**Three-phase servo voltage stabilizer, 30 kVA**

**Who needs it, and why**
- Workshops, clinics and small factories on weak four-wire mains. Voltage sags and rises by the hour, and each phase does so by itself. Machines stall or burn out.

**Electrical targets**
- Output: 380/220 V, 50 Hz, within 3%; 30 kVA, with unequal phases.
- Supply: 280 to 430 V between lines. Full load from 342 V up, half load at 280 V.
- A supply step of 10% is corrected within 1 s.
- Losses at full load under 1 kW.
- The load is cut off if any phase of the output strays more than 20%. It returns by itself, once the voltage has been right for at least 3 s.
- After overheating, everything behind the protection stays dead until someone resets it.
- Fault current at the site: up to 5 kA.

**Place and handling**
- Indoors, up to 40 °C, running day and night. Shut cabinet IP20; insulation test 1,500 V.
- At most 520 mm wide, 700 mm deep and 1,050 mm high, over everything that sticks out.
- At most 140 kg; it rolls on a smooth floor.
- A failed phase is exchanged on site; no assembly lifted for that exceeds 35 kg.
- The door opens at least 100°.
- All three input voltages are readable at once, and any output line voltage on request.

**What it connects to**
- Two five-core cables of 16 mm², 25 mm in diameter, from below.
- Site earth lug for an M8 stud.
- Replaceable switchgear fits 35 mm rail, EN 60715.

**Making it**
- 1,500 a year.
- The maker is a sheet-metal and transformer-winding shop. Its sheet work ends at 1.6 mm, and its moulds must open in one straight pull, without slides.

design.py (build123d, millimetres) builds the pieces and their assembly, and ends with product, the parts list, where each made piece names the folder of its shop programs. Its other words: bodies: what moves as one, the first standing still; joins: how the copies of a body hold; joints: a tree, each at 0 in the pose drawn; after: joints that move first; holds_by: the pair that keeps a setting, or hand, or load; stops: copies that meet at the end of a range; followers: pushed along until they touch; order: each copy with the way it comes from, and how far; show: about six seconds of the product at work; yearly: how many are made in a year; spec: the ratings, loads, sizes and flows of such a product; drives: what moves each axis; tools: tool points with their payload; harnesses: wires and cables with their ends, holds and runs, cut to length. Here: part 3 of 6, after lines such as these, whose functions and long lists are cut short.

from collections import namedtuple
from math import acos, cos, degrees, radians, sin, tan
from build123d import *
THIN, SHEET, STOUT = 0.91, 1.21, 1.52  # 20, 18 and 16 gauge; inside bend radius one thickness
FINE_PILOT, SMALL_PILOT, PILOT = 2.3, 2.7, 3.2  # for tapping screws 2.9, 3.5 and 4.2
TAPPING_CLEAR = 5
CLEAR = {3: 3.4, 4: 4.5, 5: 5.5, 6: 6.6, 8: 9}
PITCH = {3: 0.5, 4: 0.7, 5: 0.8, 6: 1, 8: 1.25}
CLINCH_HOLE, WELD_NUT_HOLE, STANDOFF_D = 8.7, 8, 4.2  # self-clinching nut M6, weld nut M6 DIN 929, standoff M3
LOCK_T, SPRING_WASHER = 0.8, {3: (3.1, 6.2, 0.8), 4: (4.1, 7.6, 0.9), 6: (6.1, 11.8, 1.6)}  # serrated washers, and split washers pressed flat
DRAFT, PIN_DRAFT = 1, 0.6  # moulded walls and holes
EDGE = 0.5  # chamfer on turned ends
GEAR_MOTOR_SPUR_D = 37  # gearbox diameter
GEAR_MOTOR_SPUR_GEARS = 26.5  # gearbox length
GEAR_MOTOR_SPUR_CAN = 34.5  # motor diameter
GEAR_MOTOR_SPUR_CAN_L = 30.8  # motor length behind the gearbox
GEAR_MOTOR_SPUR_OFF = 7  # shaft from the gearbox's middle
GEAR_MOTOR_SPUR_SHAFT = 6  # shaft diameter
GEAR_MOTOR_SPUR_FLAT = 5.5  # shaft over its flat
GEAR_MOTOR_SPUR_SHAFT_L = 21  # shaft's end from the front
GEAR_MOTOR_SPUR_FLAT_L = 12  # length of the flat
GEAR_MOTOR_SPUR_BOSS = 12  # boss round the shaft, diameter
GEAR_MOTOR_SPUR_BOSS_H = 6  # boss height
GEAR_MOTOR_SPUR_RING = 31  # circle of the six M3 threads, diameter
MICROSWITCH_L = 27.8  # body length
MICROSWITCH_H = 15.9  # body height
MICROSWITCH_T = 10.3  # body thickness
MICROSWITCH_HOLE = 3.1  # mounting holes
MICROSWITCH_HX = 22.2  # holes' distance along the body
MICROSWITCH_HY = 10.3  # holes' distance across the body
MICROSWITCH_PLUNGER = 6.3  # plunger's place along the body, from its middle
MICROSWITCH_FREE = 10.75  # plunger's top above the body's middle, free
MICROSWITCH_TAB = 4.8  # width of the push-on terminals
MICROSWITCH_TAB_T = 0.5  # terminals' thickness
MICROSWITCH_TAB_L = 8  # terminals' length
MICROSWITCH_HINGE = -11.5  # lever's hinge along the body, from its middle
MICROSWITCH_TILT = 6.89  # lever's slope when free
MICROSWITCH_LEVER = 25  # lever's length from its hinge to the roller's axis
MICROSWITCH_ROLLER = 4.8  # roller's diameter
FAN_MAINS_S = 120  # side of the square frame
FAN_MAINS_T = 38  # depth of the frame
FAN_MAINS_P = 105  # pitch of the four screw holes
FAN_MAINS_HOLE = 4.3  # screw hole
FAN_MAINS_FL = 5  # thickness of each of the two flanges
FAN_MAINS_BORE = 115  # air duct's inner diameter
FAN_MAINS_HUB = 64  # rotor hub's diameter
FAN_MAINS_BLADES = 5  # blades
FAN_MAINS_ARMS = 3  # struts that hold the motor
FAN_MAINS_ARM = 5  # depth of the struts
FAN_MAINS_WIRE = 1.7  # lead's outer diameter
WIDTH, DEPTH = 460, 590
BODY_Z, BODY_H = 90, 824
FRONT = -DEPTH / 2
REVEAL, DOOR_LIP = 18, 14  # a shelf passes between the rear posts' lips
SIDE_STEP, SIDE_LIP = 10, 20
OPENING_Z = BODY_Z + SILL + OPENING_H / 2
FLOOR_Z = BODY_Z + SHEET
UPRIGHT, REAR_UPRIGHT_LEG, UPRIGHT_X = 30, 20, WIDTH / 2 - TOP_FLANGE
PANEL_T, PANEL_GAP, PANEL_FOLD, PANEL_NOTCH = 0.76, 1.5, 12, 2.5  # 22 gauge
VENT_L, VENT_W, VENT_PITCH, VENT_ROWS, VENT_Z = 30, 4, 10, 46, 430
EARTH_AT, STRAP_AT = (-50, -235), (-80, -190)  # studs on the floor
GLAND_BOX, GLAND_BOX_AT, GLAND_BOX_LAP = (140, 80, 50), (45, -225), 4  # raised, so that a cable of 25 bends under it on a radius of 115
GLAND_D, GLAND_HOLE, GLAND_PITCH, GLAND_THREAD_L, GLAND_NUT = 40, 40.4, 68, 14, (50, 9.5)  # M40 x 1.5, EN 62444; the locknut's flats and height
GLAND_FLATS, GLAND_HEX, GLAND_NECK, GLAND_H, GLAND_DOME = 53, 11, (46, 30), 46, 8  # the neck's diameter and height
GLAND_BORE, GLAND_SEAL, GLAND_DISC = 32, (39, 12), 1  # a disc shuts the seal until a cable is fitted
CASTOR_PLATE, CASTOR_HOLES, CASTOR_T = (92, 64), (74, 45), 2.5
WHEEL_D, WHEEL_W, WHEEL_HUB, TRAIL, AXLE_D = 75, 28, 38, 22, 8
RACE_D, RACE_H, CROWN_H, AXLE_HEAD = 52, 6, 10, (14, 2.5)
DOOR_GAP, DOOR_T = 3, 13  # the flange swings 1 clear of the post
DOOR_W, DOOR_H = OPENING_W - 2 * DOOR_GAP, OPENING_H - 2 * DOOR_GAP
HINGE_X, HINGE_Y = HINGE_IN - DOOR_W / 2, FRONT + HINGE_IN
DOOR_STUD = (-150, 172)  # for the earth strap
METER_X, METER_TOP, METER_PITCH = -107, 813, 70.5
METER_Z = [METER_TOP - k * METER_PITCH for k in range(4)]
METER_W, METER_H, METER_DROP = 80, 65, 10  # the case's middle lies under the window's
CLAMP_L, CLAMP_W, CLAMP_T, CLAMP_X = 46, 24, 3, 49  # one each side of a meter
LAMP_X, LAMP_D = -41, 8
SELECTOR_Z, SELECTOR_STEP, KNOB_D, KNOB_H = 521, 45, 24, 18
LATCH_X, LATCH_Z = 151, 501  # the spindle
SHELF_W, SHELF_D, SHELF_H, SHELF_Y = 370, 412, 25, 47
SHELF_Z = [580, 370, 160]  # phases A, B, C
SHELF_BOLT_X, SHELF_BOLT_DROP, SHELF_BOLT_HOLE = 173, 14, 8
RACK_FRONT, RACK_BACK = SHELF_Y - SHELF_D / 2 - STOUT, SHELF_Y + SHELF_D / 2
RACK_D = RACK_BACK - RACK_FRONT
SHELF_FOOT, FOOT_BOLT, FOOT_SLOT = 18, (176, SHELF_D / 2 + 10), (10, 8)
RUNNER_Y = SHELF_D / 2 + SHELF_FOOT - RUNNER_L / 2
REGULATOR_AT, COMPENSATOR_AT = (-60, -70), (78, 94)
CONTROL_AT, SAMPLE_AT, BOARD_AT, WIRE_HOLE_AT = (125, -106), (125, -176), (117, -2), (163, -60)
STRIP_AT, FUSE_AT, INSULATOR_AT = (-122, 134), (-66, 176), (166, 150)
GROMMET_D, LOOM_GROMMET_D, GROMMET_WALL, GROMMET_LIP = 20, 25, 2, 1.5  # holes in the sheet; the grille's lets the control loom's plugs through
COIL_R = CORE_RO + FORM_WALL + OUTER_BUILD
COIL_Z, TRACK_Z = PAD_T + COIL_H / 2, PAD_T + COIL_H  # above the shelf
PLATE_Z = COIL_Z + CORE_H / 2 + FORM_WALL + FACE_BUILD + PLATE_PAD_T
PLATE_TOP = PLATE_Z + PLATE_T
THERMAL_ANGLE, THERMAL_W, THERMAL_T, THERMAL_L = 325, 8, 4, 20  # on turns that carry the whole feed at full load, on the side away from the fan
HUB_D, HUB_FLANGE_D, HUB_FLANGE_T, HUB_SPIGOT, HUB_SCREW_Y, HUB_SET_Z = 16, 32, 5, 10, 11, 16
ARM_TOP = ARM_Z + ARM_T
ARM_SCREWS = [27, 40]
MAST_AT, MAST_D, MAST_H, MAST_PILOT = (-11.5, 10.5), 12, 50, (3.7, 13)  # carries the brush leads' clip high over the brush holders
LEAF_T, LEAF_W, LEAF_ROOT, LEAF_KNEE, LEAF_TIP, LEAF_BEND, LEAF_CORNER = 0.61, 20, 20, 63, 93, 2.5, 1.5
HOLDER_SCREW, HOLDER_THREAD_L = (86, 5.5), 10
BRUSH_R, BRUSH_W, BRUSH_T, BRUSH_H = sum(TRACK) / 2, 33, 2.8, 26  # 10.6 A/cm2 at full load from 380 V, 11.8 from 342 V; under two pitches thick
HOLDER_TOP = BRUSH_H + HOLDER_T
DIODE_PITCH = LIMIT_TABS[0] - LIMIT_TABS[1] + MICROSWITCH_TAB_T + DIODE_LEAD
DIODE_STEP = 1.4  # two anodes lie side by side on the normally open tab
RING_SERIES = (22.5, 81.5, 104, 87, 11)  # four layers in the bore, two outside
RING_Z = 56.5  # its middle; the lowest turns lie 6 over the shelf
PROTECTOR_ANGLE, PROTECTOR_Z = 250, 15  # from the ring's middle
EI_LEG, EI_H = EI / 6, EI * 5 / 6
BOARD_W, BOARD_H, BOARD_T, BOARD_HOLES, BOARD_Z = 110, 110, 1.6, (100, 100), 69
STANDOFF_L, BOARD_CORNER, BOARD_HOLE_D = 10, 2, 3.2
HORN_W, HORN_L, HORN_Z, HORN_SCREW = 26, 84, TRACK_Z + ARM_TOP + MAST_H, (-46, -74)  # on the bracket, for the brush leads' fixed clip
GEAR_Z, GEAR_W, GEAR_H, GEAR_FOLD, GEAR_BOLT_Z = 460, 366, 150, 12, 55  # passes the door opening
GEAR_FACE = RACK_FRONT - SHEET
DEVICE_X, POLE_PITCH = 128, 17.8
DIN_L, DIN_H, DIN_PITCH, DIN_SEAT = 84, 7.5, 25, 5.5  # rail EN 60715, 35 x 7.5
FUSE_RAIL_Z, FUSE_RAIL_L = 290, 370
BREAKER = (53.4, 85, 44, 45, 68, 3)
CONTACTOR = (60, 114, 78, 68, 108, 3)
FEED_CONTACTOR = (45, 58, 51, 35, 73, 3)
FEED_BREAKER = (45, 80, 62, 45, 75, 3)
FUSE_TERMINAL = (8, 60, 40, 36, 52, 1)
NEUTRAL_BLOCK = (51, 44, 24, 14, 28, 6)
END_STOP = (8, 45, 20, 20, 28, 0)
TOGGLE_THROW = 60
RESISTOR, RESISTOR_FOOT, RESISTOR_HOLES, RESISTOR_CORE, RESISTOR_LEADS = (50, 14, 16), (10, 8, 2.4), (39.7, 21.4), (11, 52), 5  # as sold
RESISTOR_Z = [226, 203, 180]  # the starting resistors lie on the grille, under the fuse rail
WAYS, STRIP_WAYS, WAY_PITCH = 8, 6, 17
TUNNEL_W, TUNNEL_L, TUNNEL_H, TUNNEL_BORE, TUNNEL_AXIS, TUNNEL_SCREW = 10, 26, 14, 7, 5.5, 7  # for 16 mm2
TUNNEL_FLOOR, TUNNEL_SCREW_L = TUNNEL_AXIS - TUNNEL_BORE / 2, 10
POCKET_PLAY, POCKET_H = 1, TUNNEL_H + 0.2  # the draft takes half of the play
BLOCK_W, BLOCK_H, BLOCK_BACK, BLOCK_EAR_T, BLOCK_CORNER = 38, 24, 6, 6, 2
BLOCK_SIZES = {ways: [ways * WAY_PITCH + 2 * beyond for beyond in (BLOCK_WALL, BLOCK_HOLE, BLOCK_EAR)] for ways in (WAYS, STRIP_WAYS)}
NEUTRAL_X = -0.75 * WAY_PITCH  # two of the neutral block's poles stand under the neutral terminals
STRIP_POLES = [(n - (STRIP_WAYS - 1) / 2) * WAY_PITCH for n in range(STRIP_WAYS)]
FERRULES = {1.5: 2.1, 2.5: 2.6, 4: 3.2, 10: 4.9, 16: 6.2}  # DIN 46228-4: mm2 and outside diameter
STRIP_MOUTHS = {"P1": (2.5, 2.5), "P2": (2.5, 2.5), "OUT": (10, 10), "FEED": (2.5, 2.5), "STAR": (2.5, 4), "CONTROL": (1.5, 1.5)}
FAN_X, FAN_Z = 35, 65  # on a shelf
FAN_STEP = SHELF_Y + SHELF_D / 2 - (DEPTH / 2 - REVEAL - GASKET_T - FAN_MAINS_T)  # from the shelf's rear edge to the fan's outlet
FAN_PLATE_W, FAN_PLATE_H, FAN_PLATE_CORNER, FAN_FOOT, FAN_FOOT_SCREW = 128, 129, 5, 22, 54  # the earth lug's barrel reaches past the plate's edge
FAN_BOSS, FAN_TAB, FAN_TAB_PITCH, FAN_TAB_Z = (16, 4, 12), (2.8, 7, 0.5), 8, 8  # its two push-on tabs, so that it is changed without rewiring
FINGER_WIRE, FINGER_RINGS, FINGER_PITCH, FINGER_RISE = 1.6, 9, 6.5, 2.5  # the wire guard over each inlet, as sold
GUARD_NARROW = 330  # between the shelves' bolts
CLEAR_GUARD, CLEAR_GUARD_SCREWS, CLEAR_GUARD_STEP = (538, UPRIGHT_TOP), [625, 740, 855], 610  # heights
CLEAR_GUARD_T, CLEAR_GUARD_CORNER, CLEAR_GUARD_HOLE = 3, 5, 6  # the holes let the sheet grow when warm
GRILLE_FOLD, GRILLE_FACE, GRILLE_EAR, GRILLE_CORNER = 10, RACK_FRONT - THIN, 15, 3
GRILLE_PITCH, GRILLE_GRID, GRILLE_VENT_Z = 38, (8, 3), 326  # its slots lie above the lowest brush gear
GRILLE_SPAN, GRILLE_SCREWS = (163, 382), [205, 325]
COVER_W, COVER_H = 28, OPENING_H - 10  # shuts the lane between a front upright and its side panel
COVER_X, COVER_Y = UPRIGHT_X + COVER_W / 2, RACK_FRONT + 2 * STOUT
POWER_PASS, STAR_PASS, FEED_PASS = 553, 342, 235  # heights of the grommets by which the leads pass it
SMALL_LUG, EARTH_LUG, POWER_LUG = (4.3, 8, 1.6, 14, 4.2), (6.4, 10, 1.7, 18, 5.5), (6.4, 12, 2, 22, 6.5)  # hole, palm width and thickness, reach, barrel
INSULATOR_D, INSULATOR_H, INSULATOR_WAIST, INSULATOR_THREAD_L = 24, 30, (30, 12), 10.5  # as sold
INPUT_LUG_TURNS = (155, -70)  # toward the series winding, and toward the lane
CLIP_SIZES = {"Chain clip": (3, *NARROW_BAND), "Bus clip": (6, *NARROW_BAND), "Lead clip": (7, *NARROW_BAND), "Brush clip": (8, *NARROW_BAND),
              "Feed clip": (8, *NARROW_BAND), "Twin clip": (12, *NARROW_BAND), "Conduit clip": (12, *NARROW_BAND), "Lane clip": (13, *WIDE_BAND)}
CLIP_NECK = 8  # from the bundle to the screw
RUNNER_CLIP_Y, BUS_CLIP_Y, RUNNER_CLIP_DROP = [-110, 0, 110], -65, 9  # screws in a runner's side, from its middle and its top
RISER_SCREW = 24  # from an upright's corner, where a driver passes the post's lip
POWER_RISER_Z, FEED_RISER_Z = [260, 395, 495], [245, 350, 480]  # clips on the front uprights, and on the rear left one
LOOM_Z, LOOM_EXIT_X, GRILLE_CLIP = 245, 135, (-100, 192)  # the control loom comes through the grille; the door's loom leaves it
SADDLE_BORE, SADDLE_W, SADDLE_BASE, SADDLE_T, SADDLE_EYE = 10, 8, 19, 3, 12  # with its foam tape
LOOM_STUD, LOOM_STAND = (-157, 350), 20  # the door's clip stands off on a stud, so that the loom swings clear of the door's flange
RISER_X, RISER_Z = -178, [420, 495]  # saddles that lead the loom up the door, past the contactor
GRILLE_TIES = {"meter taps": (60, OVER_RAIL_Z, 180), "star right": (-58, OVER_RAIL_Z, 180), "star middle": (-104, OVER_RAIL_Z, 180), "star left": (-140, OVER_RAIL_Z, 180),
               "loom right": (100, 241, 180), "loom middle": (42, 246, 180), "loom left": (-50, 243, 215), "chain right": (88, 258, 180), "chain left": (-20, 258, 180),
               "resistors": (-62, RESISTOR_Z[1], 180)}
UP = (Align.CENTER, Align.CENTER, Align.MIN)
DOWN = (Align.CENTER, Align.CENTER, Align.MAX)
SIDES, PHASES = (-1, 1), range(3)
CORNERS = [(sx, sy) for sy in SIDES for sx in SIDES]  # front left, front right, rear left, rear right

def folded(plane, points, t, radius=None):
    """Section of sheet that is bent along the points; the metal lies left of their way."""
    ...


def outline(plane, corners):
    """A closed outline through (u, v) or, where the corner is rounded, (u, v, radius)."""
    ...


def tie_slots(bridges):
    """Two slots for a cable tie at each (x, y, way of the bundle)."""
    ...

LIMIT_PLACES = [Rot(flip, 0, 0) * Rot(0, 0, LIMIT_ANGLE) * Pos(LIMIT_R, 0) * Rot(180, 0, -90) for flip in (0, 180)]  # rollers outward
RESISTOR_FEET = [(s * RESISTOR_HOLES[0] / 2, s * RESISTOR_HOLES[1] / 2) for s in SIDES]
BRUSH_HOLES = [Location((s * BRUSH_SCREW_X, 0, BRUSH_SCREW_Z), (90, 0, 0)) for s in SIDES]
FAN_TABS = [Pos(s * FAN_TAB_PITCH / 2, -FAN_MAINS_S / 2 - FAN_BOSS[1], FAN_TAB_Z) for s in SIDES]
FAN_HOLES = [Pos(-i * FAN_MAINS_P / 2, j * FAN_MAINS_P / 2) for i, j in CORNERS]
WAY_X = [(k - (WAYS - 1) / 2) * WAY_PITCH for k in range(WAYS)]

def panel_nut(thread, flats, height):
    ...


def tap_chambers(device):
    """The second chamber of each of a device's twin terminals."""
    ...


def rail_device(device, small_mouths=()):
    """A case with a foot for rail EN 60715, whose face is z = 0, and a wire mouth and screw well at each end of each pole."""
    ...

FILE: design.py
def make_starting_resistor():
    """The wound ceramic core and its thermal switch, potted in their case; the winding's two leads leave at one end, the switch's at the other."""
    with BuildPart() as resistor:
        with Locations((0, 0, RESISTOR[2] / 2)):
            Cylinder(RESISTOR_CORE[0] / 2, RESISTOR_CORE[1], rotation=(0, 90, 0))
    return resistor.part


def make_resistor_case():
    """Ribbed, with two feet."""
    length, width, height = RESISTOR
    with BuildPart() as case:
        Box(length, width, height, align=UP)
        chamfer(case.edges().filter_by(Axis.X).group_by(Axis.Z)[-1], 2)
        with Locations((0, 0, height)):
            with GridLocations(0, 3, 1, 3):
                Box(length, 1.2, 3, mode=Mode.SUBTRACT)
        with Locations(Location((0, 0, height / 2), (0, 90, 0))):
            Hole(RESISTOR_CORE[0] / 2)
        with Locations(*RESISTOR_FEET):
            Box(*RESISTOR_FOOT, align=UP)
            Hole(CLEAR[3] / 2)
    return case.part


def make_breaker_case():
    blank = rail_device(BREAKER, tap_chambers(BREAKER))
    with BuildPart() as case:
        add(blank)
        with Locations(Location((0, 0, BREAKER[4] - 2), (0, 90, 0))):
            Cylinder(6.1, BREAKER[0] - 5.8, mode=Mode.SUBTRACT)
    return case.part


def make_breaker_toggle():
    with BuildPart() as toggle:
        with Locations(Location((0, 0, BREAKER[4] - 2), (TOGGLE_THROW / 2, 0, 0))):
            Cylinder(6, BREAKER[0] - 6, rotation=(0, 90, 0))
            Box(BREAKER[0] - 6, 4, 15, align=UP)
    return toggle.part


def block_back(ways):
    _, screws, ears = BLOCK_SIZES[ways]
    with BuildPart() as back:
        with BuildSketch():
            RectangleRounded(ears, BLOCK_W, BLOCK_CORNER)
            with GridLocations(screws, 0, 2, 1):
                Circle(TAPPING_CLEAR / 2, mode=Mode.SUBTRACT)
        extrude(amount=BLOCK_BACK)
    return back.part


def block_housing(ways):
    """A row of pockets, open to the back, each with a wire slot and two screw wells."""
    body, screws, ears = BLOCK_SIZES[ways]
    with BuildPart() as housing:
        for length, height in ((body, BLOCK_H), (ears, BLOCK_EAR_T)):
            with BuildSketch():
                Rectangle(length, BLOCK_W)
            extrude(amount=height, taper=DRAFT)
        for width, length, height in ((TUNNEL_W + POCKET_PLAY, TUNNEL_L + POCKET_PLAY, POCKET_H), (TUNNEL_BORE + 0.8, BLOCK_W + 2, TUNNEL_AXIS + 6)):
            with BuildSketch():
                with GridLocations(WAY_PITCH, 0, ways, 1):
                    Rectangle(width, length)
            extrude(amount=height, taper=DRAFT, mode=Mode.SUBTRACT)
        with BuildSketch():
            with GridLocations(WAY_PITCH, 2 * TUNNEL_SCREW, ways, 2):
                Circle(CLEAR[5] / 2)
            with GridLocations(screws, 0, 2, 1):
                Circle(TAPPING_CLEAR / 2)
        extrude(amount=BLOCK_H, taper=-PIN_DRAFT, mode=Mode.SUBTRACT)
    return housing.part


def make_terminal_back():
    return block_back(WAYS)


def make_terminal_housing():
    return block_housing(WAYS)


def make_strip_back():
    return block_back(STRIP_WAYS)


def make_strip_housing():
    return block_housing(STRIP_WAYS)


def make_terminal_tunnel():
    with BuildPart() as tunnel:
        Box(TUNNEL_W, TUNNEL_L, TUNNEL_H, align=UP)
        with Locations(Location((0, 0, TUNNEL_AXIS), (90, 0, 0))):
            Hole(TUNNEL_BORE / 2)
        with Locations(*[(0, s * TUNNEL_SCREW, TUNNEL_H) for s in SIDES]):
            Hole(2.5, TUNNEL_H - TUNNEL_AXIS)  # M5
    return tunnel.part


# ================================================================ guards; the face is z = 0, and y is the height above the floor
def on_uprights(rows):
    return [(s * SHELF_BOLT_X, z) for z in rows for s in SIDES]


def make_clear_guard():
    """The top regulator can be watched through it."""
    low, high = CLEAR_GUARD
    with BuildPart() as guard:
        with BuildSketch() as sheet:
            with Locations((0, high)):
                Rectangle(GUARD_NARROW, high - low, align=(Align.CENTER, Align.MAX))
                Rectangle(GEAR_W, high - CLEAR_GUARD_STEP, align=(Align.CENTER, Align.MAX))
            fillet(sheet.vertices(), CLEAR_GUARD_CORNER)
        extrude(amount=-CLEAR_GUARD_T)
        with Locations(*on_uprights(CLEAR_GUARD_SCREWS)):
            Hole(CLEAR_GUARD_HOLE / 2)
    return guard.part


def make_grille():
    """Folded back between the uprights at top and bottom, with an ear on each upright; it carries the looms before it."""
    (low, high), (lower_screw, upper_screw) = GRILLE_SPAN, GRILLE_SCREWS
    holes = [(TAPPING_CLEAR, on_uprights([*GRILLE_SCREWS, FUSE_RAIL_Z])), (LOOM_GROMMET_D, [(LOOM_EXIT_X, LOOM_Z)]), (PILOT, [GRILLE_CLIP]),
             (FINE_PILOT, [(x, z + y) for z in RESISTOR_Z for x, y in RESISTOR_FEET])]
    with BuildPart() as grille:
        extrude(folded(Plane.YZ, [(high, -GRILLE_FOLD), (high, 0), (low, 0), (low, -GRILLE_FOLD)], THIN), amount=UPRIGHT_X - UPRIGHT - 2, both=True)
        with BuildSketch():
            with Locations((0, (low + high) / 2)):
                RectangleRounded(GUARD_NARROW, high - low - 2 * GRILLE_CORNER, GRILLE_CORNER)
            with Locations((0, (lower_screw + upper_screw) / 2)):
                RectangleRounded(GEAR_W, upper_screw - lower_screw + 2 * GRILLE_EAR, GRILLE_CORNER)
        extrude(amount=-THIN)
        with BuildSketch():
            with Locations((0, GRILLE_VENT_Z)):
                with GridLocations(GRILLE_PITCH, VENT_PITCH, *GRILLE_GRID):
                    SlotOverall(VENT_L, VENT_W)
            for diameter, places in holes:
                with Locations(*places):
                    Circle(diameter / 2)
        extrude(amount=-THIN, mode=Mode.SUBTRACT)
        extrude(tie_slots(GRILLE_TIES), amount=-THIN, mode=Mode.SUBTRACT)
    return grille.part


def lane_cover(passes):
    """A strip that is welded by its edge to the side of a front upright."""
    with BuildPart() as cover:
        with BuildSketch():
            with Locations((0, OPENING_Z)):
                RectangleRounded(COVER_W, COVER_H, GRILLE_CORNER)
            with Locations(*[(0, z) for z in passes]):
                Circle(GROMMET_D / 2, mode=Mode.SUBTRACT)
        extrude(amount=-SHEET)
    return cover.part


def make_left_lane_cover():
    return lane_cover([POWER_PASS, STAR_PASS, FEED_PASS])


def make_right_lane_cover():
    return lane_cover([POWER_PASS])


# ================================================================ what holds the leads
def make_input_insulator():
    """Busbar insulator with an M6 insert in each end; on it the rack's input lead meets the series winding."""
    with BuildPart() as insulator:
        Cylinder(INSULATOR_D / 2, INSULATOR_H, align=UP)
        with BuildSketch(Plane.XY.offset(INSULATOR_H / 2)):
            RegularPolygon(INSULATOR_WAIST[0] / 2, 8)
        extrude(amount=INSULATOR_WAIST[1] / 2, both=True)
        with Locations((0, 0, 0), (0, 0, INSULATOR_H)):
            Hole(3, INSULATOR_THREAD_L)
    return insulator.part

def make_gland_body():
    """Its hexagon stands on the gland box, z = 0."""
    collar = panel_nut(GLAND_BORE, GLAND_FLATS, GLAND_HEX)
    with BuildPart() as body:
        add(collar)
        Cylinder(GLAND_NECK[0] / 2, GLAND_NECK[1], align=UP)
        Cylinder(GLAND_D / 2, GLAND_THREAD_L, align=DOWN)
        chamfer(body.edges().group_by(Axis.Z)[0], EDGE)
        Hole(GLAND_BORE / 2)
    return body.part


def make_gland_seal():
    with BuildPart() as seal:
        with Locations((0, 0, GLAND_NECK[1] + GLAND_SEAL[1])):
            Cylinder(GLAND_SEAL[0] / 2, GLAND_SEAL[1], align=DOWN)
            Hole(GLAND_BORE / 2, GLAND_SEAL[1] - GLAND_DISC)
    return seal.part


def make_gland_dome():
    """Screwed down from inside the cabinet, it closes the seal on the cable's sheath."""
    with BuildPart() as dome:
        with BuildSketch(Plane.XY.offset(GLAND_NECK[1])):
            RegularPolygon(GLAND_FLATS / 2, 6, major_radius=False)
        extrude(amount=GLAND_HEX + 1 - GLAND_NECK[1])
        with Locations((0, 0, GLAND_NECK[1])):
            Cylinder(GLAND_FLATS / 2 - 1, GLAND_H - GLAND_NECK[1], align=UP)
            fillet(dome.edges().group_by(Axis.Z)[-1], GLAND_DOME)
            Cylinder(GLAND_SEAL[0] / 2, GLAND_SEAL[1], align=UP, mode=Mode.SUBTRACT)
            Cylinder(GLAND_NECK[0] / 2 + 0.05, GLAND_NECK[1], align=DOWN, mode=Mode.SUBTRACT)
        Hole(GLAND_BORE / 2, GLAND_H)
    return dome.part


def clip_eye(piece):
    """The middle of a P-clip's bundle."""
    bundle, _, t, _ = CLIP_SIZES[piece]
    return -bundle / 2 - CLIP_NECK, 0, bundle / 2 + t


def p_clip(piece):
    """Drawn closed; its screw is the z axis, and the leads run along y."""
    bundle, width, t, hole = CLIP_SIZES[piece]
    with BuildPart() as band:
        Cylinder(width / 2, 2 * t, align=UP)
        Box(bundle / 2 + CLIP_NECK, width, 2 * t, align=(Align.MAX, Align.CENTER, Align.MIN))
        Hole(hole / 2)
        with Locations(Location(clip_eye(piece), (90, 0, 0))):
            Cylinder(bundle / 2 + t, width)
            Hole(bundle / 2)
    return band.part


def make_loom_clamp():
    """Self-adhesive saddle; the loom runs along y."""
    with BuildPart() as saddle:
        Box(SADDLE_BASE, SADDLE_BASE, SADDLE_T, align=UP)
        fillet(saddle.edges().filter_by(Axis.Z), 2)
        Box(SADDLE_W, SADDLE_W, SADDLE_EYE, align=UP)
        with Locations(Location((0, 0, SADDLE_EYE), (90, 0, 0))):
            Cylinder(SADDLE_BORE / 2 + 1, SADDLE_W)
            Hole(SADDLE_BORE / 2)
    return saddle.part


# ================================================================ castors; the plate's top is z = 0 and the wheel trails to +y
AXLE_Z, CROWN_Z = WHEEL_D / 2 - BODY_Z, -CASTOR_T - RACE_H


def make_castor_plate():
    with BuildPart() as plate:
        with BuildSketch():
            RectangleRounded(*CASTOR_PLATE, 6)
            with GridLocations(*CASTOR_HOLES, 2, 2):
                Circle(CLEAR[6] / 2, mode=Mode.SUBTRACT)
        extrude(amount=-CASTOR_T)
        with Locations((0, 0, -CASTOR_T)):
            Cone(RACE_D / 2 - 2, RACE_D / 2 - 6, RACE_H / 2 - 0.1, align=DOWN)  # upper ball race
            Cylinder(5, RACE_H + CASTOR_T + 0.2, align=DOWN)  # king pin
        with Locations((0, 0, CROWN_Z - CASTOR_T - 0.2)):
            Cone(5, 7.5, 2.5, align=DOWN)
    return plate.part


def make_castor_fork():
    """One pressing: a skirt round the front of the crown runs back into the two legs."""
    outer = WHEEL_HUB / 2 + CASTOR_T
    side = [(-RACE_D, CROWN_Z), (-RACE_D, CROWN_Z - CROWN_H), (-15, CROWN_Z - CROWN_H, 5), (TRAIL - 5, AXLE_Z - 10, 9), (TRAIL + 11, AXLE_Z - 10, 9), (TRAIL + 5, CROWN_Z, 6)]
    with BuildPart() as fork:
        with BuildSketch(Plane.XY.offset(CROWN_Z)) as crown:
            Circle(RACE_D / 2)
            Rectangle(RACE_D, 2 * outer, rotation=90, align=(Align.MIN, Align.CENTER))
            fillet(crown.vertices().sort_by_distance((0, RACE_D / 4, 0))[:2], 8)
        extrude(amount=-WHEEL_D)
        fillet(fork.edges().group_by(Axis.Z)[-1], 2)
        with BuildSketch(Plane.XY.offset(CROWN_Z - CASTOR_T)):
            offset(crown.sketch_local, -CASTOR_T)
        extrude(amount=-WHEEL_D, mode=Mode.SUBTRACT)
        extrude(outline(Plane.YZ, side), amount=RACE_D, both=True, mode=Mode.INTERSECT)
        with Locations((0, 0, CROWN_Z)):
            Cone(RACE_D / 2 - 3, RACE_D / 2 - 2, RACE_H / 2, align=UP)  # lower ball race
        Hole(5.1)
        with Locations(Location((0, TRAIL, AXLE_Z), (0, 90, 0))):
            Cylinder(AXLE_D / 2, WHEEL_HUB)
            with Locations(*[(0, 0, s * (outer + AXLE_HEAD[1] / 2)) for s in SIDES]):  # riveted heads
                Cylinder(AXLE_HEAD[0] / 2, AXLE_HEAD[1])
        rims = fork.edges().filter_by(lambda edge: edge.is_closed and abs(2 * edge.radius - AXLE_HEAD[0]) < 0.01).sort_by(Axis.X)
        fillet([rims[0], rims[-1]], 2)
    return fork.part


def make_castor_wheel():
    axle = Location((0, TRAIL, AXLE_Z), (0, 90, 0))
    with BuildPart() as wheel:
        with Locations(axle):
            Cylinder(WHEEL_D / 2, WHEEL_W)
            fillet(wheel.edges().filter_by(GeomType.CIRCLE), 8)
            with Locations(*[(0, 0, s * WHEEL_W / 2) for s in SIDES]):
                Hole(WHEEL_D / 2 - 11, 3)
            Cylinder(9, WHEEL_HUB - 0.4)
            Hole(AXLE_D / 2 + 0.1)
    return wheel.part


# ================================================================ gear motor, limit switch and fan as sold
def make_gear_motor_spur_motor():
    end = -GEAR_MOTOR_SPUR_GEARS - GEAR_MOTOR_SPUR_CAN_L
    top = Align.CENTER, Align.CENTER, Align.MAX
    with BuildPart() as motor:
        with Locations((0, -GEAR_MOTOR_SPUR_OFF, 0)):
            Cylinder(GEAR_MOTOR_SPUR_D / 2, 3, align=top)  # front plate
            Cylinder(GEAR_MOTOR_SPUR_D / 2 - 0.3, GEAR_MOTOR_SPUR_GEARS, align=top)
            with Locations((0, 0, 1 - GEAR_MOTOR_SPUR_GEARS)):
                Cylinder(GEAR_MOTOR_SPUR_D / 2, 1, align=top)
            with Locations((0, 0, -GEAR_MOTOR_SPUR_GEARS)):
                Cylinder(GEAR_MOTOR_SPUR_CAN / 2, GEAR_MOTOR_SPUR_CAN_L, align=top)
            with PolarLocations(GEAR_MOTOR_SPUR_RING / 2, 6, 30):
                Cylinder(1.5, 6, mode=Mode.SUBTRACT)
        fillet(motor.edges().filter_by(GeomType.CIRCLE).group_by(Axis.Z)[0], 2)
        Cylinder(GEAR_MOTOR_SPUR_BOSS / 2, GEAR_MOTOR_SPUR_BOSS_H, align=(Align.CENTER, Align.CENTER, Align.MIN))
        Cylinder(GEAR_MOTOR_SPUR_SHAFT / 2 + 0.03, 2 * GEAR_MOTOR_SPUR_BOSS_H, mode=Mode.SUBTRACT)
        with Locations((0, -GEAR_MOTOR_SPUR_OFF, end)):
            Cylinder(5, 2.5, align=top)  # rear bearing
        with Locations((-11, -GEAR_MOTOR_SPUR_OFF, end), (11, -GEAR_MOTOR_SPUR_OFF, end)):
            Box(0.5, 3, 6, align=top)  # terminals
    return motor.part


def make_gear_motor_spur_shaft():
    with BuildPart() as shaft:
        with Locations((0, 0, -GEAR_MOTOR_SPUR_BOSS_H + 0.1)):
            Cylinder(GEAR_MOTOR_SPUR_SHAFT / 2, GEAR_MOTOR_SPUR_SHAFT_L + GEAR_MOTOR_SPUR_BOSS_H - 0.1, align=(Align.CENTER, Align.CENTER, Align.MIN))
        chamfer(shaft.edges().group_by(Axis.Z)[-1], 0.5)
        with Locations((0, GEAR_MOTOR_SPUR_FLAT - GEAR_MOTOR_SPUR_SHAFT / 2, GEAR_MOTOR_SPUR_SHAFT_L - GEAR_MOTOR_SPUR_FLAT_L)):
            Box(GEAR_MOTOR_SPUR_SHAFT, GEAR_MOTOR_SPUR_SHAFT, GEAR_MOTOR_SPUR_FLAT_L, align=(Align.CENTER, Align.MIN, Align.MIN), mode=Mode.SUBTRACT)
    return shaft.part


def make_microswitch_body():
    mid = MICROSWITCH_T / 2
    with BuildPart() as body:
        with Locations((0, 0, mid)):
            Box(MICROSWITCH_L, MICROSWITCH_H, MICROSWITCH_T)
        fillet(body.edges().filter_by(Axis.Z), 1)
        with Locations(*[(MICROSWITCH_HINGE, MICROSWITCH_H / 2 + 0.2, z) for z in (1.2, MICROSWITCH_T - 1.2)]):
            Box(3, 2, 2.4)  # ears that hold the lever's pin
        with Locations((MICROSWITCH_HINGE, MICROSWITCH_H / 2 + 0.25, mid)):
            Cylinder(0.8, MICROSWITCH_T - 2, mode=Mode.SUBTRACT)
        with Locations(*[(s * MICROSWITCH_HX / 2, -s * MICROSWITCH_HY / 2, mid) for s in (-1, 1)]):
            Cylinder(MICROSWITCH_HOLE / 2, MICROSWITCH_T, mode=Mode.SUBTRACT)
        with Locations((0, 0, MICROSWITCH_T)):
            Box(14, 8, 0.5, mode=Mode.SUBTRACT)  # the sunk field for the ratings
        with Locations(Location((MICROSWITCH_PLUNGER, MICROSWITCH_H / 2, mid), (90, 0, 0))):
            Cylinder(2, 12, mode=Mode.SUBTRACT)
        with Locations((-9, -MICROSWITCH_H / 2 - MICROSWITCH_TAB_L / 2 + 0.5, mid)):
            Box(MICROSWITCH_TAB_T, MICROSWITCH_TAB_L + 1, MICROSWITCH_TAB)  # common
        with Locations(*[(MICROSWITCH_L / 2 + MICROSWITCH_TAB_L / 2 - 0.5, y, mid) for y in (4.5, -1.5)]):
            Box(MICROSWITCH_TAB_L + 1, MICROSWITCH_TAB_T, MICROSWITCH_TAB)  # normally closed, normally open
        with Locations(Location((-9, -MICROSWITCH_H / 2 - MICROSWITCH_TAB_L + 3, mid), (0, 90, 0))):
            Cylinder(0.8, 3, mode=Mode.SUBTRACT)
        with Locations(Location((MICROSWITCH_L / 2 + MICROSWITCH_TAB_L - 3, 1.5, mid), (90, 0, 0))):
            Cylinder(0.8, 9, mode=Mode.SUBTRACT)
    return body.part


def make_microswitch_lever():
    hinge, mid = MICROSWITCH_H / 2 + 0.25, MICROSWITCH_T / 2
    with BuildPart() as lever:
        with Locations((MICROSWITCH_HINGE, hinge, mid)):
            Cylinder(0.7, MICROSWITCH_T - 2.2)  # the pin that it swings on
        with Locations(Location((MICROSWITCH_HINGE, hinge, mid), (0, 0, MICROSWITCH_TILT))):
            with Locations((MICROSWITCH_LEVER / 2, 0.65, 0)):
                Box(MICROSWITCH_LEVER, 0.5, 4.4)
            if MICROSWITCH_ROLLER:
                with Locations(*[(MICROSWITCH_LEVER, 0.4 + MICROSWITCH_ROLLER / 4 + 0.5, z) for z in (-1.95, 1.95)]):
                    Box(3, MICROSWITCH_ROLLER / 2 + 1, 0.5)  # cheeks
                with Locations((MICROSWITCH_LEVER, 1.2 + MICROSWITCH_ROLLER / 2, 0)):
                    Cylinder(MICROSWITCH_ROLLER / 2, 3.2)  # the roller, which turns on its rivet
                    Cylinder(0.8, 5)
        with Locations(Location((MICROSWITCH_PLUNGER, MICROSWITCH_FREE + 0.1, mid), (90, 0, 0))):
            Cylinder(1.5, 4, align=(Align.CENTER, Align.CENTER, Align.MIN))  # the plunger, which goes down with the lever
    return lever.part


def make_fan_mains_frame():
    with BuildPart() as frame:
        with BuildSketch(Plane.XY, Plane.XY.offset(FAN_MAINS_T - FAN_MAINS_FL)):
            RectangleRounded(FAN_MAINS_S, FAN_MAINS_S, (FAN_MAINS_S - FAN_MAINS_P) * 0.42)
        extrude(amount=FAN_MAINS_FL)
        with Locations((0, 0, FAN_MAINS_T / 2)):
            Cylinder(FAN_MAINS_S / 2 - 0.2, FAN_MAINS_T)
            Cylinder(FAN_MAINS_BORE / 2, FAN_MAINS_T, mode=Mode.SUBTRACT)
        with Locations((0, 0, FAN_MAINS_ARM / 2)):
            Cylinder(FAN_MAINS_HUB / 2, FAN_MAINS_ARM)  # motor's base, with the circuit board inside
        reach = (FAN_MAINS_BORE + 1 - FAN_MAINS_HUB) / 2 + 1
        for k in range(FAN_MAINS_ARMS):
            with Locations(Location((0, 0, 0), (0, 0, 360 / FAN_MAINS_ARMS * k - 90)) * Location((FAN_MAINS_HUB / 2 - 1 + reach / 2, 0, FAN_MAINS_ARM / 2))):
                Box(reach, 2 * FAN_MAINS_WIRE + 1.4, FAN_MAINS_ARM)
        with Locations(*[(x, y, FAN_MAINS_T / 2) for x in (-FAN_MAINS_P / 2, FAN_MAINS_P / 2) for y in (-FAN_MAINS_P / 2, FAN_MAINS_P / 2)]):
            Cylinder(FAN_MAINS_HOLE / 2, FAN_MAINS_T, mode=Mode.SUBTRACT)
        with Locations((0, -FAN_MAINS_HUB / 2 + 1 - FAN_MAINS_S / 2, FAN_MAINS_WIRE / 2)):
            Box(2 * FAN_MAINS_WIRE + 0.1, FAN_MAINS_S, FAN_MAINS_WIRE + 0.1, mode=Mode.SUBTRACT)  # the leads' channel, out through the flange
    return frame.part


def make_fan_mains_rotor():
    low, high = FAN_MAINS_ARM + 0.4, FAN_MAINS_T - 0.5
    tall, tip = high - low - 0.8, FAN_MAINS_BORE / 2 - 0.012 * FAN_MAINS_S - 0.1
    with BuildPart() as blade:
        for r, lean in ((FAN_MAINS_HUB / 2 - 0.6, 48), (tip + 2, 28)):
            c, s = cos(radians(lean)), sin(radians(lean))
            half = tall / s / 2 * 0.94
            with BuildSketch(Plane((r, 0, (low + high) / 2), (0, c, s), (1, 0, 0))):
                with BuildLine():
                    ThreePointArc((-half, 0), (0, half * 0.14 + 0.5 + FAN_MAINS_S / 150), (half, 0))
                    ThreePointArc((half, 0), (0, half * 0.14), (-half, 0))
                make_face()
        loft()
        with Locations((0, 0, (low + high) / 2)):
            Cylinder(tip, high - low, mode=Mode.INTERSECT)
    with BuildPart() as rotor:
        with Locations((0, 0, (low + high) / 2)):
            Cylinder(FAN_MAINS_HUB / 2, high - low)
        fillet(rotor.edges().group_by(Axis.Z)[-1], FAN_MAINS_HUB * 0.04)
        for k in range(FAN_MAINS_BLADES):
            add(blade.part.rotate(Axis.Z, 360 / FAN_MAINS_BLADES * k))
    return rotor.part


def make_fan_tabs():
    with BuildPart() as tabs:
        with Locations((0, -FAN_MAINS_S / 2)):
            Box(*FAN_BOSS, align=(Align.CENTER, Align.MAX, Align.MIN))
        with Locations(*FAN_TABS):
            Box(*FAN_TAB, align=(Align.CENTER, Align.MAX, Align.CENTER))
    return tabs.part


def make_finger_guard():
    """Rings of wire welded on four flattened legs, whose eyes lie on z = 0."""
    rim, eye = FAN_MAINS_BORE / 2, FAN_HOLES[0].position.length
    path = [(4, FINGER_RISE), (rim + 3, FINGER_RISE), (eye - 8, 0), (eye, 0)]
    with BuildPart() as leg:
        extrude(folded(Plane.XZ, path, FINGER_WIRE), amount=1, both=True)
        with Locations((eye, 0)):
            Cylinder(CLEAR[4] / 2 + FINGER_WIRE, FINGER_WIRE, align=UP)
            Hole(CLEAR[4] / 2)
    with BuildPart() as guard:
        with PolarLocations(0, 4, 45):
            add(leg.part)
        with Locations((0, 0, FINGER_RISE + FINGER_WIRE + 0.3)):
            for n in range(FINGER_RINGS):
                Torus(rim - n * FINGER_PITCH, FINGER_WIRE / 2)
    return guard.part


# ================================================================ standard parts
PAN_HEAD = {2.9: (5.5, 2.4), 3: (5.6, 2.4), 3.5: (6.6, 2.9), 4: (8, 3.1), 4.2: (8, 3.5), 5: (9.5, 3.7)}  # diameter, height
HEXAGON = {4: (7, 2.8, 3.2), 6: (10, 4, 5.2), 8: (13, 5.3, 6.8)}  # across flats, head, nut
FLANGED = {4: (10, 4.6, 4.6), 6: (14.2, 6.6, 6), 8: (17.9, 8.1, 8)}  # flange, head, nut


def pan_screw(d, length, pointed=False):
    head, height = PAN_HEAD[d]
    with BuildPart() as screw:
        Cylinder(head / 2, height, align=UP)
        fillet(screw.edges().group_by(Axis.Z)[-1], height / 2)
        point = 0.8 * d if pointed else 0.12 * d
        Cylinder(d / 2, length - point, align=DOWN)
        with Locations((0, 0, -length)):
            Cone(0.1 * d if pointed else d / 2 - point, d / 2, point, align=UP)
        with Locations(*[Location((0, 0, height), (0, 0, a)) for a in (0, 90)]):  # cross recess
            Box(head / 2, d / 5, height, mode=Mode.SUBTRACT)
    return screw.part


def set_screw(d, length):
    with BuildPart() as screw:
        Cylinder(d / 2, length, align=DOWN)
        chamfer(screw.edges().group_by(Axis.Z)[0], 0.12 * d)
        with BuildSketch():
            RegularPolygon(d / 4, 6, major_radius=False)
        extrude(amount=-0.39 * length, mode=Mode.SUBTRACT)
    return screw.part


def hexagon(d, height, flanged):
    flats = HEXAGON[d][0]
    with BuildPart() as head:
        with BuildSketch():
            RegularPolygon(flats / 2, 6, major_radius=False)
        extrude(amount=height)
        if flanged:
            Cylinder(FLANGED[d][0] / 2, 1.5, align=UP)
    return head.part


def hex_bolt(d, length, flanged=False):
    head = hexagon(d, (FLANGED if flanged else HEXAGON)[d][1], flanged)
    with BuildPart() as bolt:
        add(head)
        Cylinder(d / 2, length, align=DOWN)
        chamfer(bolt.edges().group_by(Axis.Z)[0], 0.6)
    return bolt.part


def hex_nut(d, flanged=False):
    body = hexagon(d, (FLANGED if flanged else HEXAGON)[d][2], flanged)
    with BuildPart() as nut:
        add(body)
        Hole(d / 2)
    return nut.part


def make_wing_nut():
    """M4, DIN 315."""
    wing = [(2.5, 1.8), (4, 1.8), (10, 6.5, 2), (10, 10.4, 1.5), (6, 10.4, 1.5), (2.5, 5)]
    with BuildPart() as nut:
        Cone(4, 3.2, 5.2, align=UP)
        for s in SIDES:
            extrude(outline(Plane.XZ, [(s * x, *rest) for x, *rest in wing]), amount=0.8, both=True)
        Hole(2)
    return nut.part


def spring_washer(d):
    bore, outside, t = SPRING_WASHER[d]
    with BuildPart() as washer:
        Cylinder(outside / 2, t, align=UP)
        Hole(bore / 2)
        with Locations(Location((outside / 2, 0, t / 2), (30, 0, 0))):  # the slanting split
            Box(outside, 0.3, 4 * t, mode=Mode.SUBTRACT)
    return washer.part


def make_clinch_nut():
    with BuildPart() as nut:
        Cylinder(5.5, 4, align=UP)
        Cylinder(CLINCH_HOLE / 2, 0.9, align=DOWN)
        Hole(3)
    return nut.part


def make_weld_nut():
    body = panel_nut(6, 11, 4.25)
    with BuildPart() as nut:
        add(body)
        Cylinder(WELD_NUT_HOLE / 2, 0.75, align=DOWN)  # centring collar
        Hole(3)
    return nut.part


def weld_stud(d, length):
    with BuildPart() as stud:
        Cylinder(min(d + 1.5, 9) / 2, 1, align=UP)
        Cylinder(d / 2, length, align=UP)
        chamfer(stud.edges().group_by(Axis.Z)[-1], 0.6 * PITCH[d])
    return stud.part


def grommet(t, hole=GROMMET_D):
    """The sheet lies from z = 0 down to -t."""
    with BuildPart() as part:
        with Locations((0, 0, 0), (0, 0, -t - GROMMET_LIP)):
            Cylinder(hole / 2 + GROMMET_WALL, GROMMET_LIP, align=UP)
        fillet(part.edges().filter_by(GeomType.CIRCLE), 0.4 * GROMMET_LIP)
        Cylinder(hole / 2, t, align=DOWN)
        Hole(hole / 2 - GROMMET_WALL)
    return part.part


def make_door_buffer():
    with BuildPart() as buffer:
        Cone(4.2, 5, REVEAL - DOOR_T, align=DOWN)
    return buffer.part


def cable_lug(hole, palm, t, reach, barrel):
    """The palm lies on z = 0; the lead leaves along +x."""
    with BuildPart() as lug:
        Cylinder(palm / 2, t, align=UP)
        Box(0.6 * reach, barrel - 1, t, align=(Align.MIN, Align.CENTER, Align.MIN))
        Hole(hole / 2)
        with Locations(Location((reach, 0, barrel / 2 + 0.1), (0, 90, 0))):
            Cylinder(barrel / 2, reach / 2, align=DOWN)
            Hole(barrel / 2 - 0.8, reach / 2 - 1)
    return lug.part


# ================================================================ places
HALF_TURN, FLIP = Rot(0, 0, 180), Rot(180, 0, 0)
TO_FRONT, TO_REAR = Rot(90, 0, 0), Rot(-90, 0, 0)  # where a piece's z points


def both_ways(*places):
    """The places, and the same again half a turn about z."""
    return [turn * place for turn in (Location(), HALF_TURN) for place in places]


def within(frames, *places):
    return [frame * place for frame in frames for place in places]


def on_door(x, z):
    return Pos(x, FRONT, z) * TO_FRONT


def copies(piece, places):
    return [place * piece for place in places]


def on_ferrule(side, section):
    """A tunnel's screw, run down on its wire's ferrule."""
    return Pos(0, side * TUNNEL_SCREW, TUNNEL_FLOOR + FERRULES[section] + TUNNEL_SCREW_L)


Clip = namedtuple("Clip", "piece place")


def on_runner(k, s, y):
    """A screw's place on the side s of a shelf's runners; a clip's bundle lies over it. The base's rim hides the lowest runners, so there the shelf itself takes it."""
    x, drop = (SHELF_W / 2, SHELF_BOLT_DROP) if k == PHASES[-1] else (UPRIGHT_X - STOUT, SHELF_H + RUNNER_CLIP_DROP)
    return SHELVES[k] * Plane((s * x, RUNNER_Y + y, -drop), (0, 0, -1), (s, 0, 0)).location


def on_upright(sx, sy, z):
    """A screw's place on an upright's side; a clip's bundle rises between the uprights."""
    return Plane((sx * UPRIGHT_X, (RACK_FRONT + RACK_BACK) / 2 + sy * (RACK_D / 2 - RISER_SCREW), z), (0, sy, 0), (sx, 0, 0)).location


def on_top(clip):
    return clip.place * Pos(Z=2 * CLIP_SIZES[clip.piece][2])


def clip_places(piece):
    return [clip.place for clip in CLIPS if clip.piece == piece]


SHELVES = [Pos(0, SHELF_Y, z) for z in SHELF_Z]
REGULATORS = within(SHELVES, Pos(*REGULATOR_AT))
COILS = within(REGULATORS, Pos(Z=COIL_Z))
MOTORS = within(REGULATORS, Pos(Z=PLATE_Z))
ARMS = within(REGULATORS, Pos(Z=TRACK_Z))
ARM_ENDS = within(ARMS, Location(), HALF_TURN)
BRUSHES = within(ARM_ENDS, Pos(BRUSH_R, 0))
BRUSH_SEATS = within(BRUSHES, *within(BRUSH_HOLES, Pos(Z=BRUSH_T / 2 + STOUT)))
LIMITS = within(within(REGULATORS, Pos(Z=PLATE_TOP + MICROSWITCH_T / 2)), *LIMIT_PLACES)
LIMIT_FACES = within(LIMITS, Pos(Z=-MICROSWITCH_T / 2))
BRAKE_DIODES = within(LIMITS, Pos(0, -DIODE_PITCH, DIODE_STEP))
COMPENSATORS = within(SHELVES, Pos(*COMPENSATOR_AT))
RINGS = within(COMPENSATORS, Pos(Z=RING_Z))
COIL_TAPES, RING_TAPES = within(COILS, Rot(0, 0, THERMAL_ANGLE)), within(RINGS, Pos(Z=PROTECTOR_Z) * Rot(0, 0, PROTECTOR_ANGLE))
COIL_PROTECTORS, RING_PROTECTORS = within(COIL_TAPES, Pos(COIL_R, 0)), within(RING_TAPES, Pos(RING_SERIES[1], 0))
CONTROLS, SAMPLERS = (within(SHELVES, Pos(*at) * Rot(0, 0, 90)) for at in (CONTROL_AT, SAMPLE_AT))
BRACKETS = within(SHELVES, Pos(*BOARD_AT))
BOARDS = within(BRACKETS, Pos(0, -STANDOFF_L, BOARD_Z) * TO_FRONT)
BOARD_POSTS = within(BOARDS, *[Pos(i * BOARD_HOLES[0] / 2, j * BOARD_HOLES[1] / 2) for i, j in CORNERS])
STRIPS = within(SHELVES, Pos(*STRIP_AT, BLOCK_BACK) * Rot(0, 0, 90))
STRIP_TUNNELS = within(STRIPS, *[Pos(pole, 0) for pole in STRIP_POLES])
STRIP_CLAMPS = within(STRIPS, *[Pos(pole, 0) * on_ferrule(side, size) for pole, sizes in zip(STRIP_POLES, STRIP_MOUTHS.values()) for side, size in zip(SIDES, sizes)])
FAN_BRACKETS = within(SHELVES, Pos(FAN_X, SHELF_D / 2))
FANS = within(FAN_BRACKETS, Pos(0, -FAN_STEP, FAN_Z) * TO_REAR * Rot(0, 0, -90))  # the tabs point to the left
FAN_FIXINGS = within(FANS, *within(FAN_HOLES, Pos(Z=FAN_MAINS_FL)))
FAN_FEET = within(FAN_BRACKETS, *[Pos(s * FAN_FOOT_SCREW, SHEET, -SHELF_BOLT_DROP) * TO_REAR for s in SIDES])
FAN_LUGS = within(FAN_FIXINGS[1::4], Rot(0, 0, -90)) + within(FAN_FEET[::2], HALF_TURN)  # the two ends of each fan's earth lead
FRONT_FIXINGS = [Pos(s * SHELF_BOLT_X, -SHELF_D / 2, -SHELF_BOLT_DROP) * TO_FRONT for s in SIDES]  # on a shelf
REAR_FIXINGS = [Pos(s * FOOT_BOLT[0], FOOT_BOLT[1], -SHELF_H) for s in SIDES]
RUNNERS = within(within(SHELVES, Pos(0, RUNNER_Y, -SHELF_H)), *both_ways(Pos(STOUT - UPRIGHT_X, 0)))
BOBBINS = within(CONTROLS, Pos(Z=EI_LEG))
FUSE_HOLDERS = within(SHELVES, Pos(*FUSE_AT))
INSULATORS = within(SHELVES, Pos(*INSULATOR_AT))
INPUT_LUGS = within(INSULATORS, *[Pos(Z=INSULATOR_H + n * POWER_LUG[2]) * Rot(0, 0, turn) for n, turn in enumerate(INPUT_LUG_TURNS)])
INSULATOR_SEATS = within(INSULATORS, Pos(Z=-SHEET) * FLIP, Pos(Z=INSULATOR_H + 2 * POWER_LUG[2]))
LEAF_FIXINGS = [Pos(ARM_SCREWS[0], 0, ARM_TOP + LEAF_T) * HALF_TURN, Pos(ARM_SCREWS[1], 0, ARM_TOP + LEAF_T) * Rot(0, 0, -90)]
HOLDER_FIXINGS = [Pos(HOLDER_SCREW[0], s * HOLDER_SCREW[1], HOLDER_TOP + LEAF_T) for s in SIDES]
BRUSH_LUGS = within(ARM_ENDS, *LEAF_FIXINGS, HOLDER_FIXINGS[0])
ON_LUG, ON_LOCK, ON_SPRING = Pos(Z=SMALL_LUG[2]), Pos(Z=LOCK_T), Pos(Z=SPRING_WASHER[4][2])
ARM_SEATS = within(ARMS, *[Pos(0, s * HUB_SCREW_Y, ARM_TOP) for s in SIDES])
LEAF_SEATS, HOLDER_SEATS = within(ARM_ENDS, *within(LEAF_FIXINGS, ON_LUG)), within(ARM_ENDS, HOLDER_FIXINGS[0] * ON_LUG, HOLDER_FIXINGS[1])

GEAR = Pos(0, GEAR_FACE, GEAR_Z) * TO_FRONT
DIN_RAILS = [GEAR * Pos(s * DEVICE_X, 0) for s in SIDES]
CONTACTOR_PLACE, BREAKER_PLACE = within(DIN_RAILS, Pos(Z=DIN_H))
GRILLE = Pos(0, GRILLE_FACE) * TO_FRONT
GRILLE_FIXINGS = [GRILLE * Pos(hole) for hole in on_uprights(GRILLE_SCREWS)]
RESISTORS = [GRILLE * Pos(0, z) for z in RESISTOR_Z]
GUARD = Pos(0, RACK_FRONT - CLEAR_GUARD_T) * TO_FRONT
GUARD_FIXINGS = [GUARD * Pos(hole) for hole in on_uprights(CLEAR_GUARD_SCREWS)]
FUSE_RAIL = GRILLE * Pos(0, FUSE_RAIL_Z)
NEUTRAL_PLACE = FUSE_RAIL * Pos(NEUTRAL_X, 0, DIN_H)
FUSE_ROW = NEUTRAL_BLOCK[0] + 6 * FUSE_TERMINAL[0]
OUTPUT_FUSES, INPUT_FUSES = ([NEUTRAL_PLACE * Pos(s * (FUSE_ROW / 2 - (k + 0.5) * FUSE_TERMINAL[0]), 0) for k in PHASES] for s in SIDES)
FEED_BREAKER_PLACE = NEUTRAL_PLACE * Pos(-(FUSE_ROW + FEED_BREAKER[0]) / 2, 0)
FEED_GAP = FEED_BREAKER_PLACE * Pos(-(FEED_BREAKER[0] + END_STOP[0]) / 2, 0)  # an end stop keeps a way open for the links
FEED_PLACE = FEED_GAP * Pos(-(END_STOP[0] + FEED_CONTACTOR[0]) / 2, 0)
FEED_ROW = FEED_BREAKER[0] + END_STOP[0] + FEED_CONTACTOR[0]
ROWS = [(CONTACTOR_PLACE, CONTACTOR[0]), (BREAKER_PLACE, BREAKER[0]), (NEUTRAL_PLACE * Pos(-FEED_ROW / 2, 0), FEED_ROW + FUSE_ROW)]

END_STOPS = [*[place * Pos(s * (width + END_STOP[0]) / 2, 0) for place, width in ROWS for s in SIDES], FEED_GAP]
LANE_COVERS = [Pos(s * COVER_X, COVER_Y) * TO_FRONT for s in SIDES]
LANE_GROMMETS = within(LANE_COVERS, Pos(0, POWER_PASS)) + within(LANE_COVERS[:1], Pos(0, STAR_PASS), Pos(0, FEED_PASS))
GLAND_PLATE = Pos(*GLAND_BOX_AT, FLOOR_Z + GLAND_BOX[2])
GLANDS = [GLAND_PLATE * Pos(s * GLAND_PITCH / 2, 0) * Rot(0, 0, 30) for s in SIDES]
TUNNELS = [GEAR * Pos(x, 0, BLOCK_BACK) for x in WAY_X]  # outputs c, b, a, n; inputs N, C, B, A

METERS = [on_door(METER_X, z) for z in METER_Z]
METER_FIXINGS = within(within(METERS, Pos(0, -METER_DROP)), *both_ways(Pos(CLAMP_X, 0)))
LAMPS = [on_door(LAMP_X, z) for z in METER_Z[:3]]
SELECTOR, LATCH = on_door(METER_X, SELECTOR_Z), on_door(LATCH_X, LATCH_Z)
HINGES = [Pos(HINGE_X, HINGE_Y, OPENING_Z) * turn * Pos(Z=SHEET - DOOR_H / 2) for turn in (Location(), FLIP)]
STRAP_STUDS = [Pos(*STRAP_AT, FLOOR_Z) * Rot(0, 0, -100), on_door(*DOOR_STUD) * Pos(Z=-SHEET) * FLIP * Rot(0, 0, -90)]
STRAP_LUGS = within(STRAP_STUDS, Pos(Z=1 + HEXAGON[6][2]))

MAST_CLIPS = [Clip("Brush clip", arm * Pos(*MAST_AT, ARM_TOP + MAST_H) * Rot(0, 0, -90)) for arm in ARMS]
HORN_CLIPS = [Clip("Brush clip", bracket * Pos(*HORN_SCREW, HORN_Z) * Rot(0, 0, -40)) for bracket in BRACKETS]
RUNNER_CLIPS = {s: [Clip("Lead clip", on_runner(k, s, y)) for k in PHASES for y in RUNNER_CLIP_Y[:2]] for s in SIDES}
RISER_CLIPS = {s: [Clip(piece, on_upright(s, -1, z)) for piece, z in zip(("Lead clip", "Twin clip", "Twin clip"), POWER_RISER_Z)] for s in SIDES}
FEED_CLIPS = [Clip(piece, on_upright(-1, 1, z)) for piece, z in zip(("Feed clip", "Twin clip", "Feed clip"), FEED_RISER_Z)]
BUS_CLIPS = [Clip("Bus clip", on_runner(k, 1, BUS_CLIP_Y) * Rot(0, 0, -90)) for k in PHASES[:2]]
UNDER_CLIPS = RUNNER_CLIPS[-1][2:4] + BUS_CLIPS  # each shares its screw with a clip that points the other way
TRUNK_CLIPS = [Clip("Lane clip", place) for place in (*[on_top(clip) * HALF_TURN for clip in UNDER_CLIPS[:2]], on_runner(1, -1, RUNNER_CLIP_Y[2]) * HALF_TURN)]
CHAIN_CLIPS = [Clip("Chain clip", on_top(clip) * HALF_TURN) for clip in BUS_CLIPS]
LOOM_POST = on_door(*LOOM_STUD) * Pos(Z=-SHEET) * FLIP
RACK_CLIP, DOOR_CLIP = Clip("Conduit clip", GRILLE * Pos(GRILLE_CLIP) * Rot(0, 0, 90)), Clip("Conduit clip", LOOM_POST * Pos(Z=LOOM_STAND))
LANE_CLIPS = {-1: RUNNER_CLIPS[-1] + RISER_CLIPS[-1] + TRUNK_CLIPS + FEED_CLIPS, 1: RUNNER_CLIPS[1] + RISER_CLIPS[1] + BUS_CLIPS + CHAIN_CLIPS}
CLIPS = [*MAST_CLIPS, *HORN_CLIPS, *LANE_CLIPS[-1], *LANE_CLIPS[1], RACK_CLIP, DOOR_CLIP]
DEEP_CLIPS = MAST_CLIPS + TRUNK_CLIPS[:2] + CHAIN_CLIPS
CLIP_SCREWS = {"Large clip screw": DEEP_CLIPS, "Clip screw": [clip for clip in CLIPS if clip not in (*DEEP_CLIPS, *UNDER_CLIPS, DOOR_CLIP)]}
SADDLES = within([on_door(RISER_X, z) for z in RISER_Z], Pos(Z=-SHEET) * FLIP)

SIDE_PANELS = both_ways(Pos(SIDE_STEP - PANEL_T - WIDTH / 2, 0, OPENING_Z) * Rot(0, 0, -90) * TO_FRONT)
REAR_PANEL = HALF_TURN * Pos(0, FRONT + REVEAL - PANEL_T, OPENING_Z) * TO_FRONT
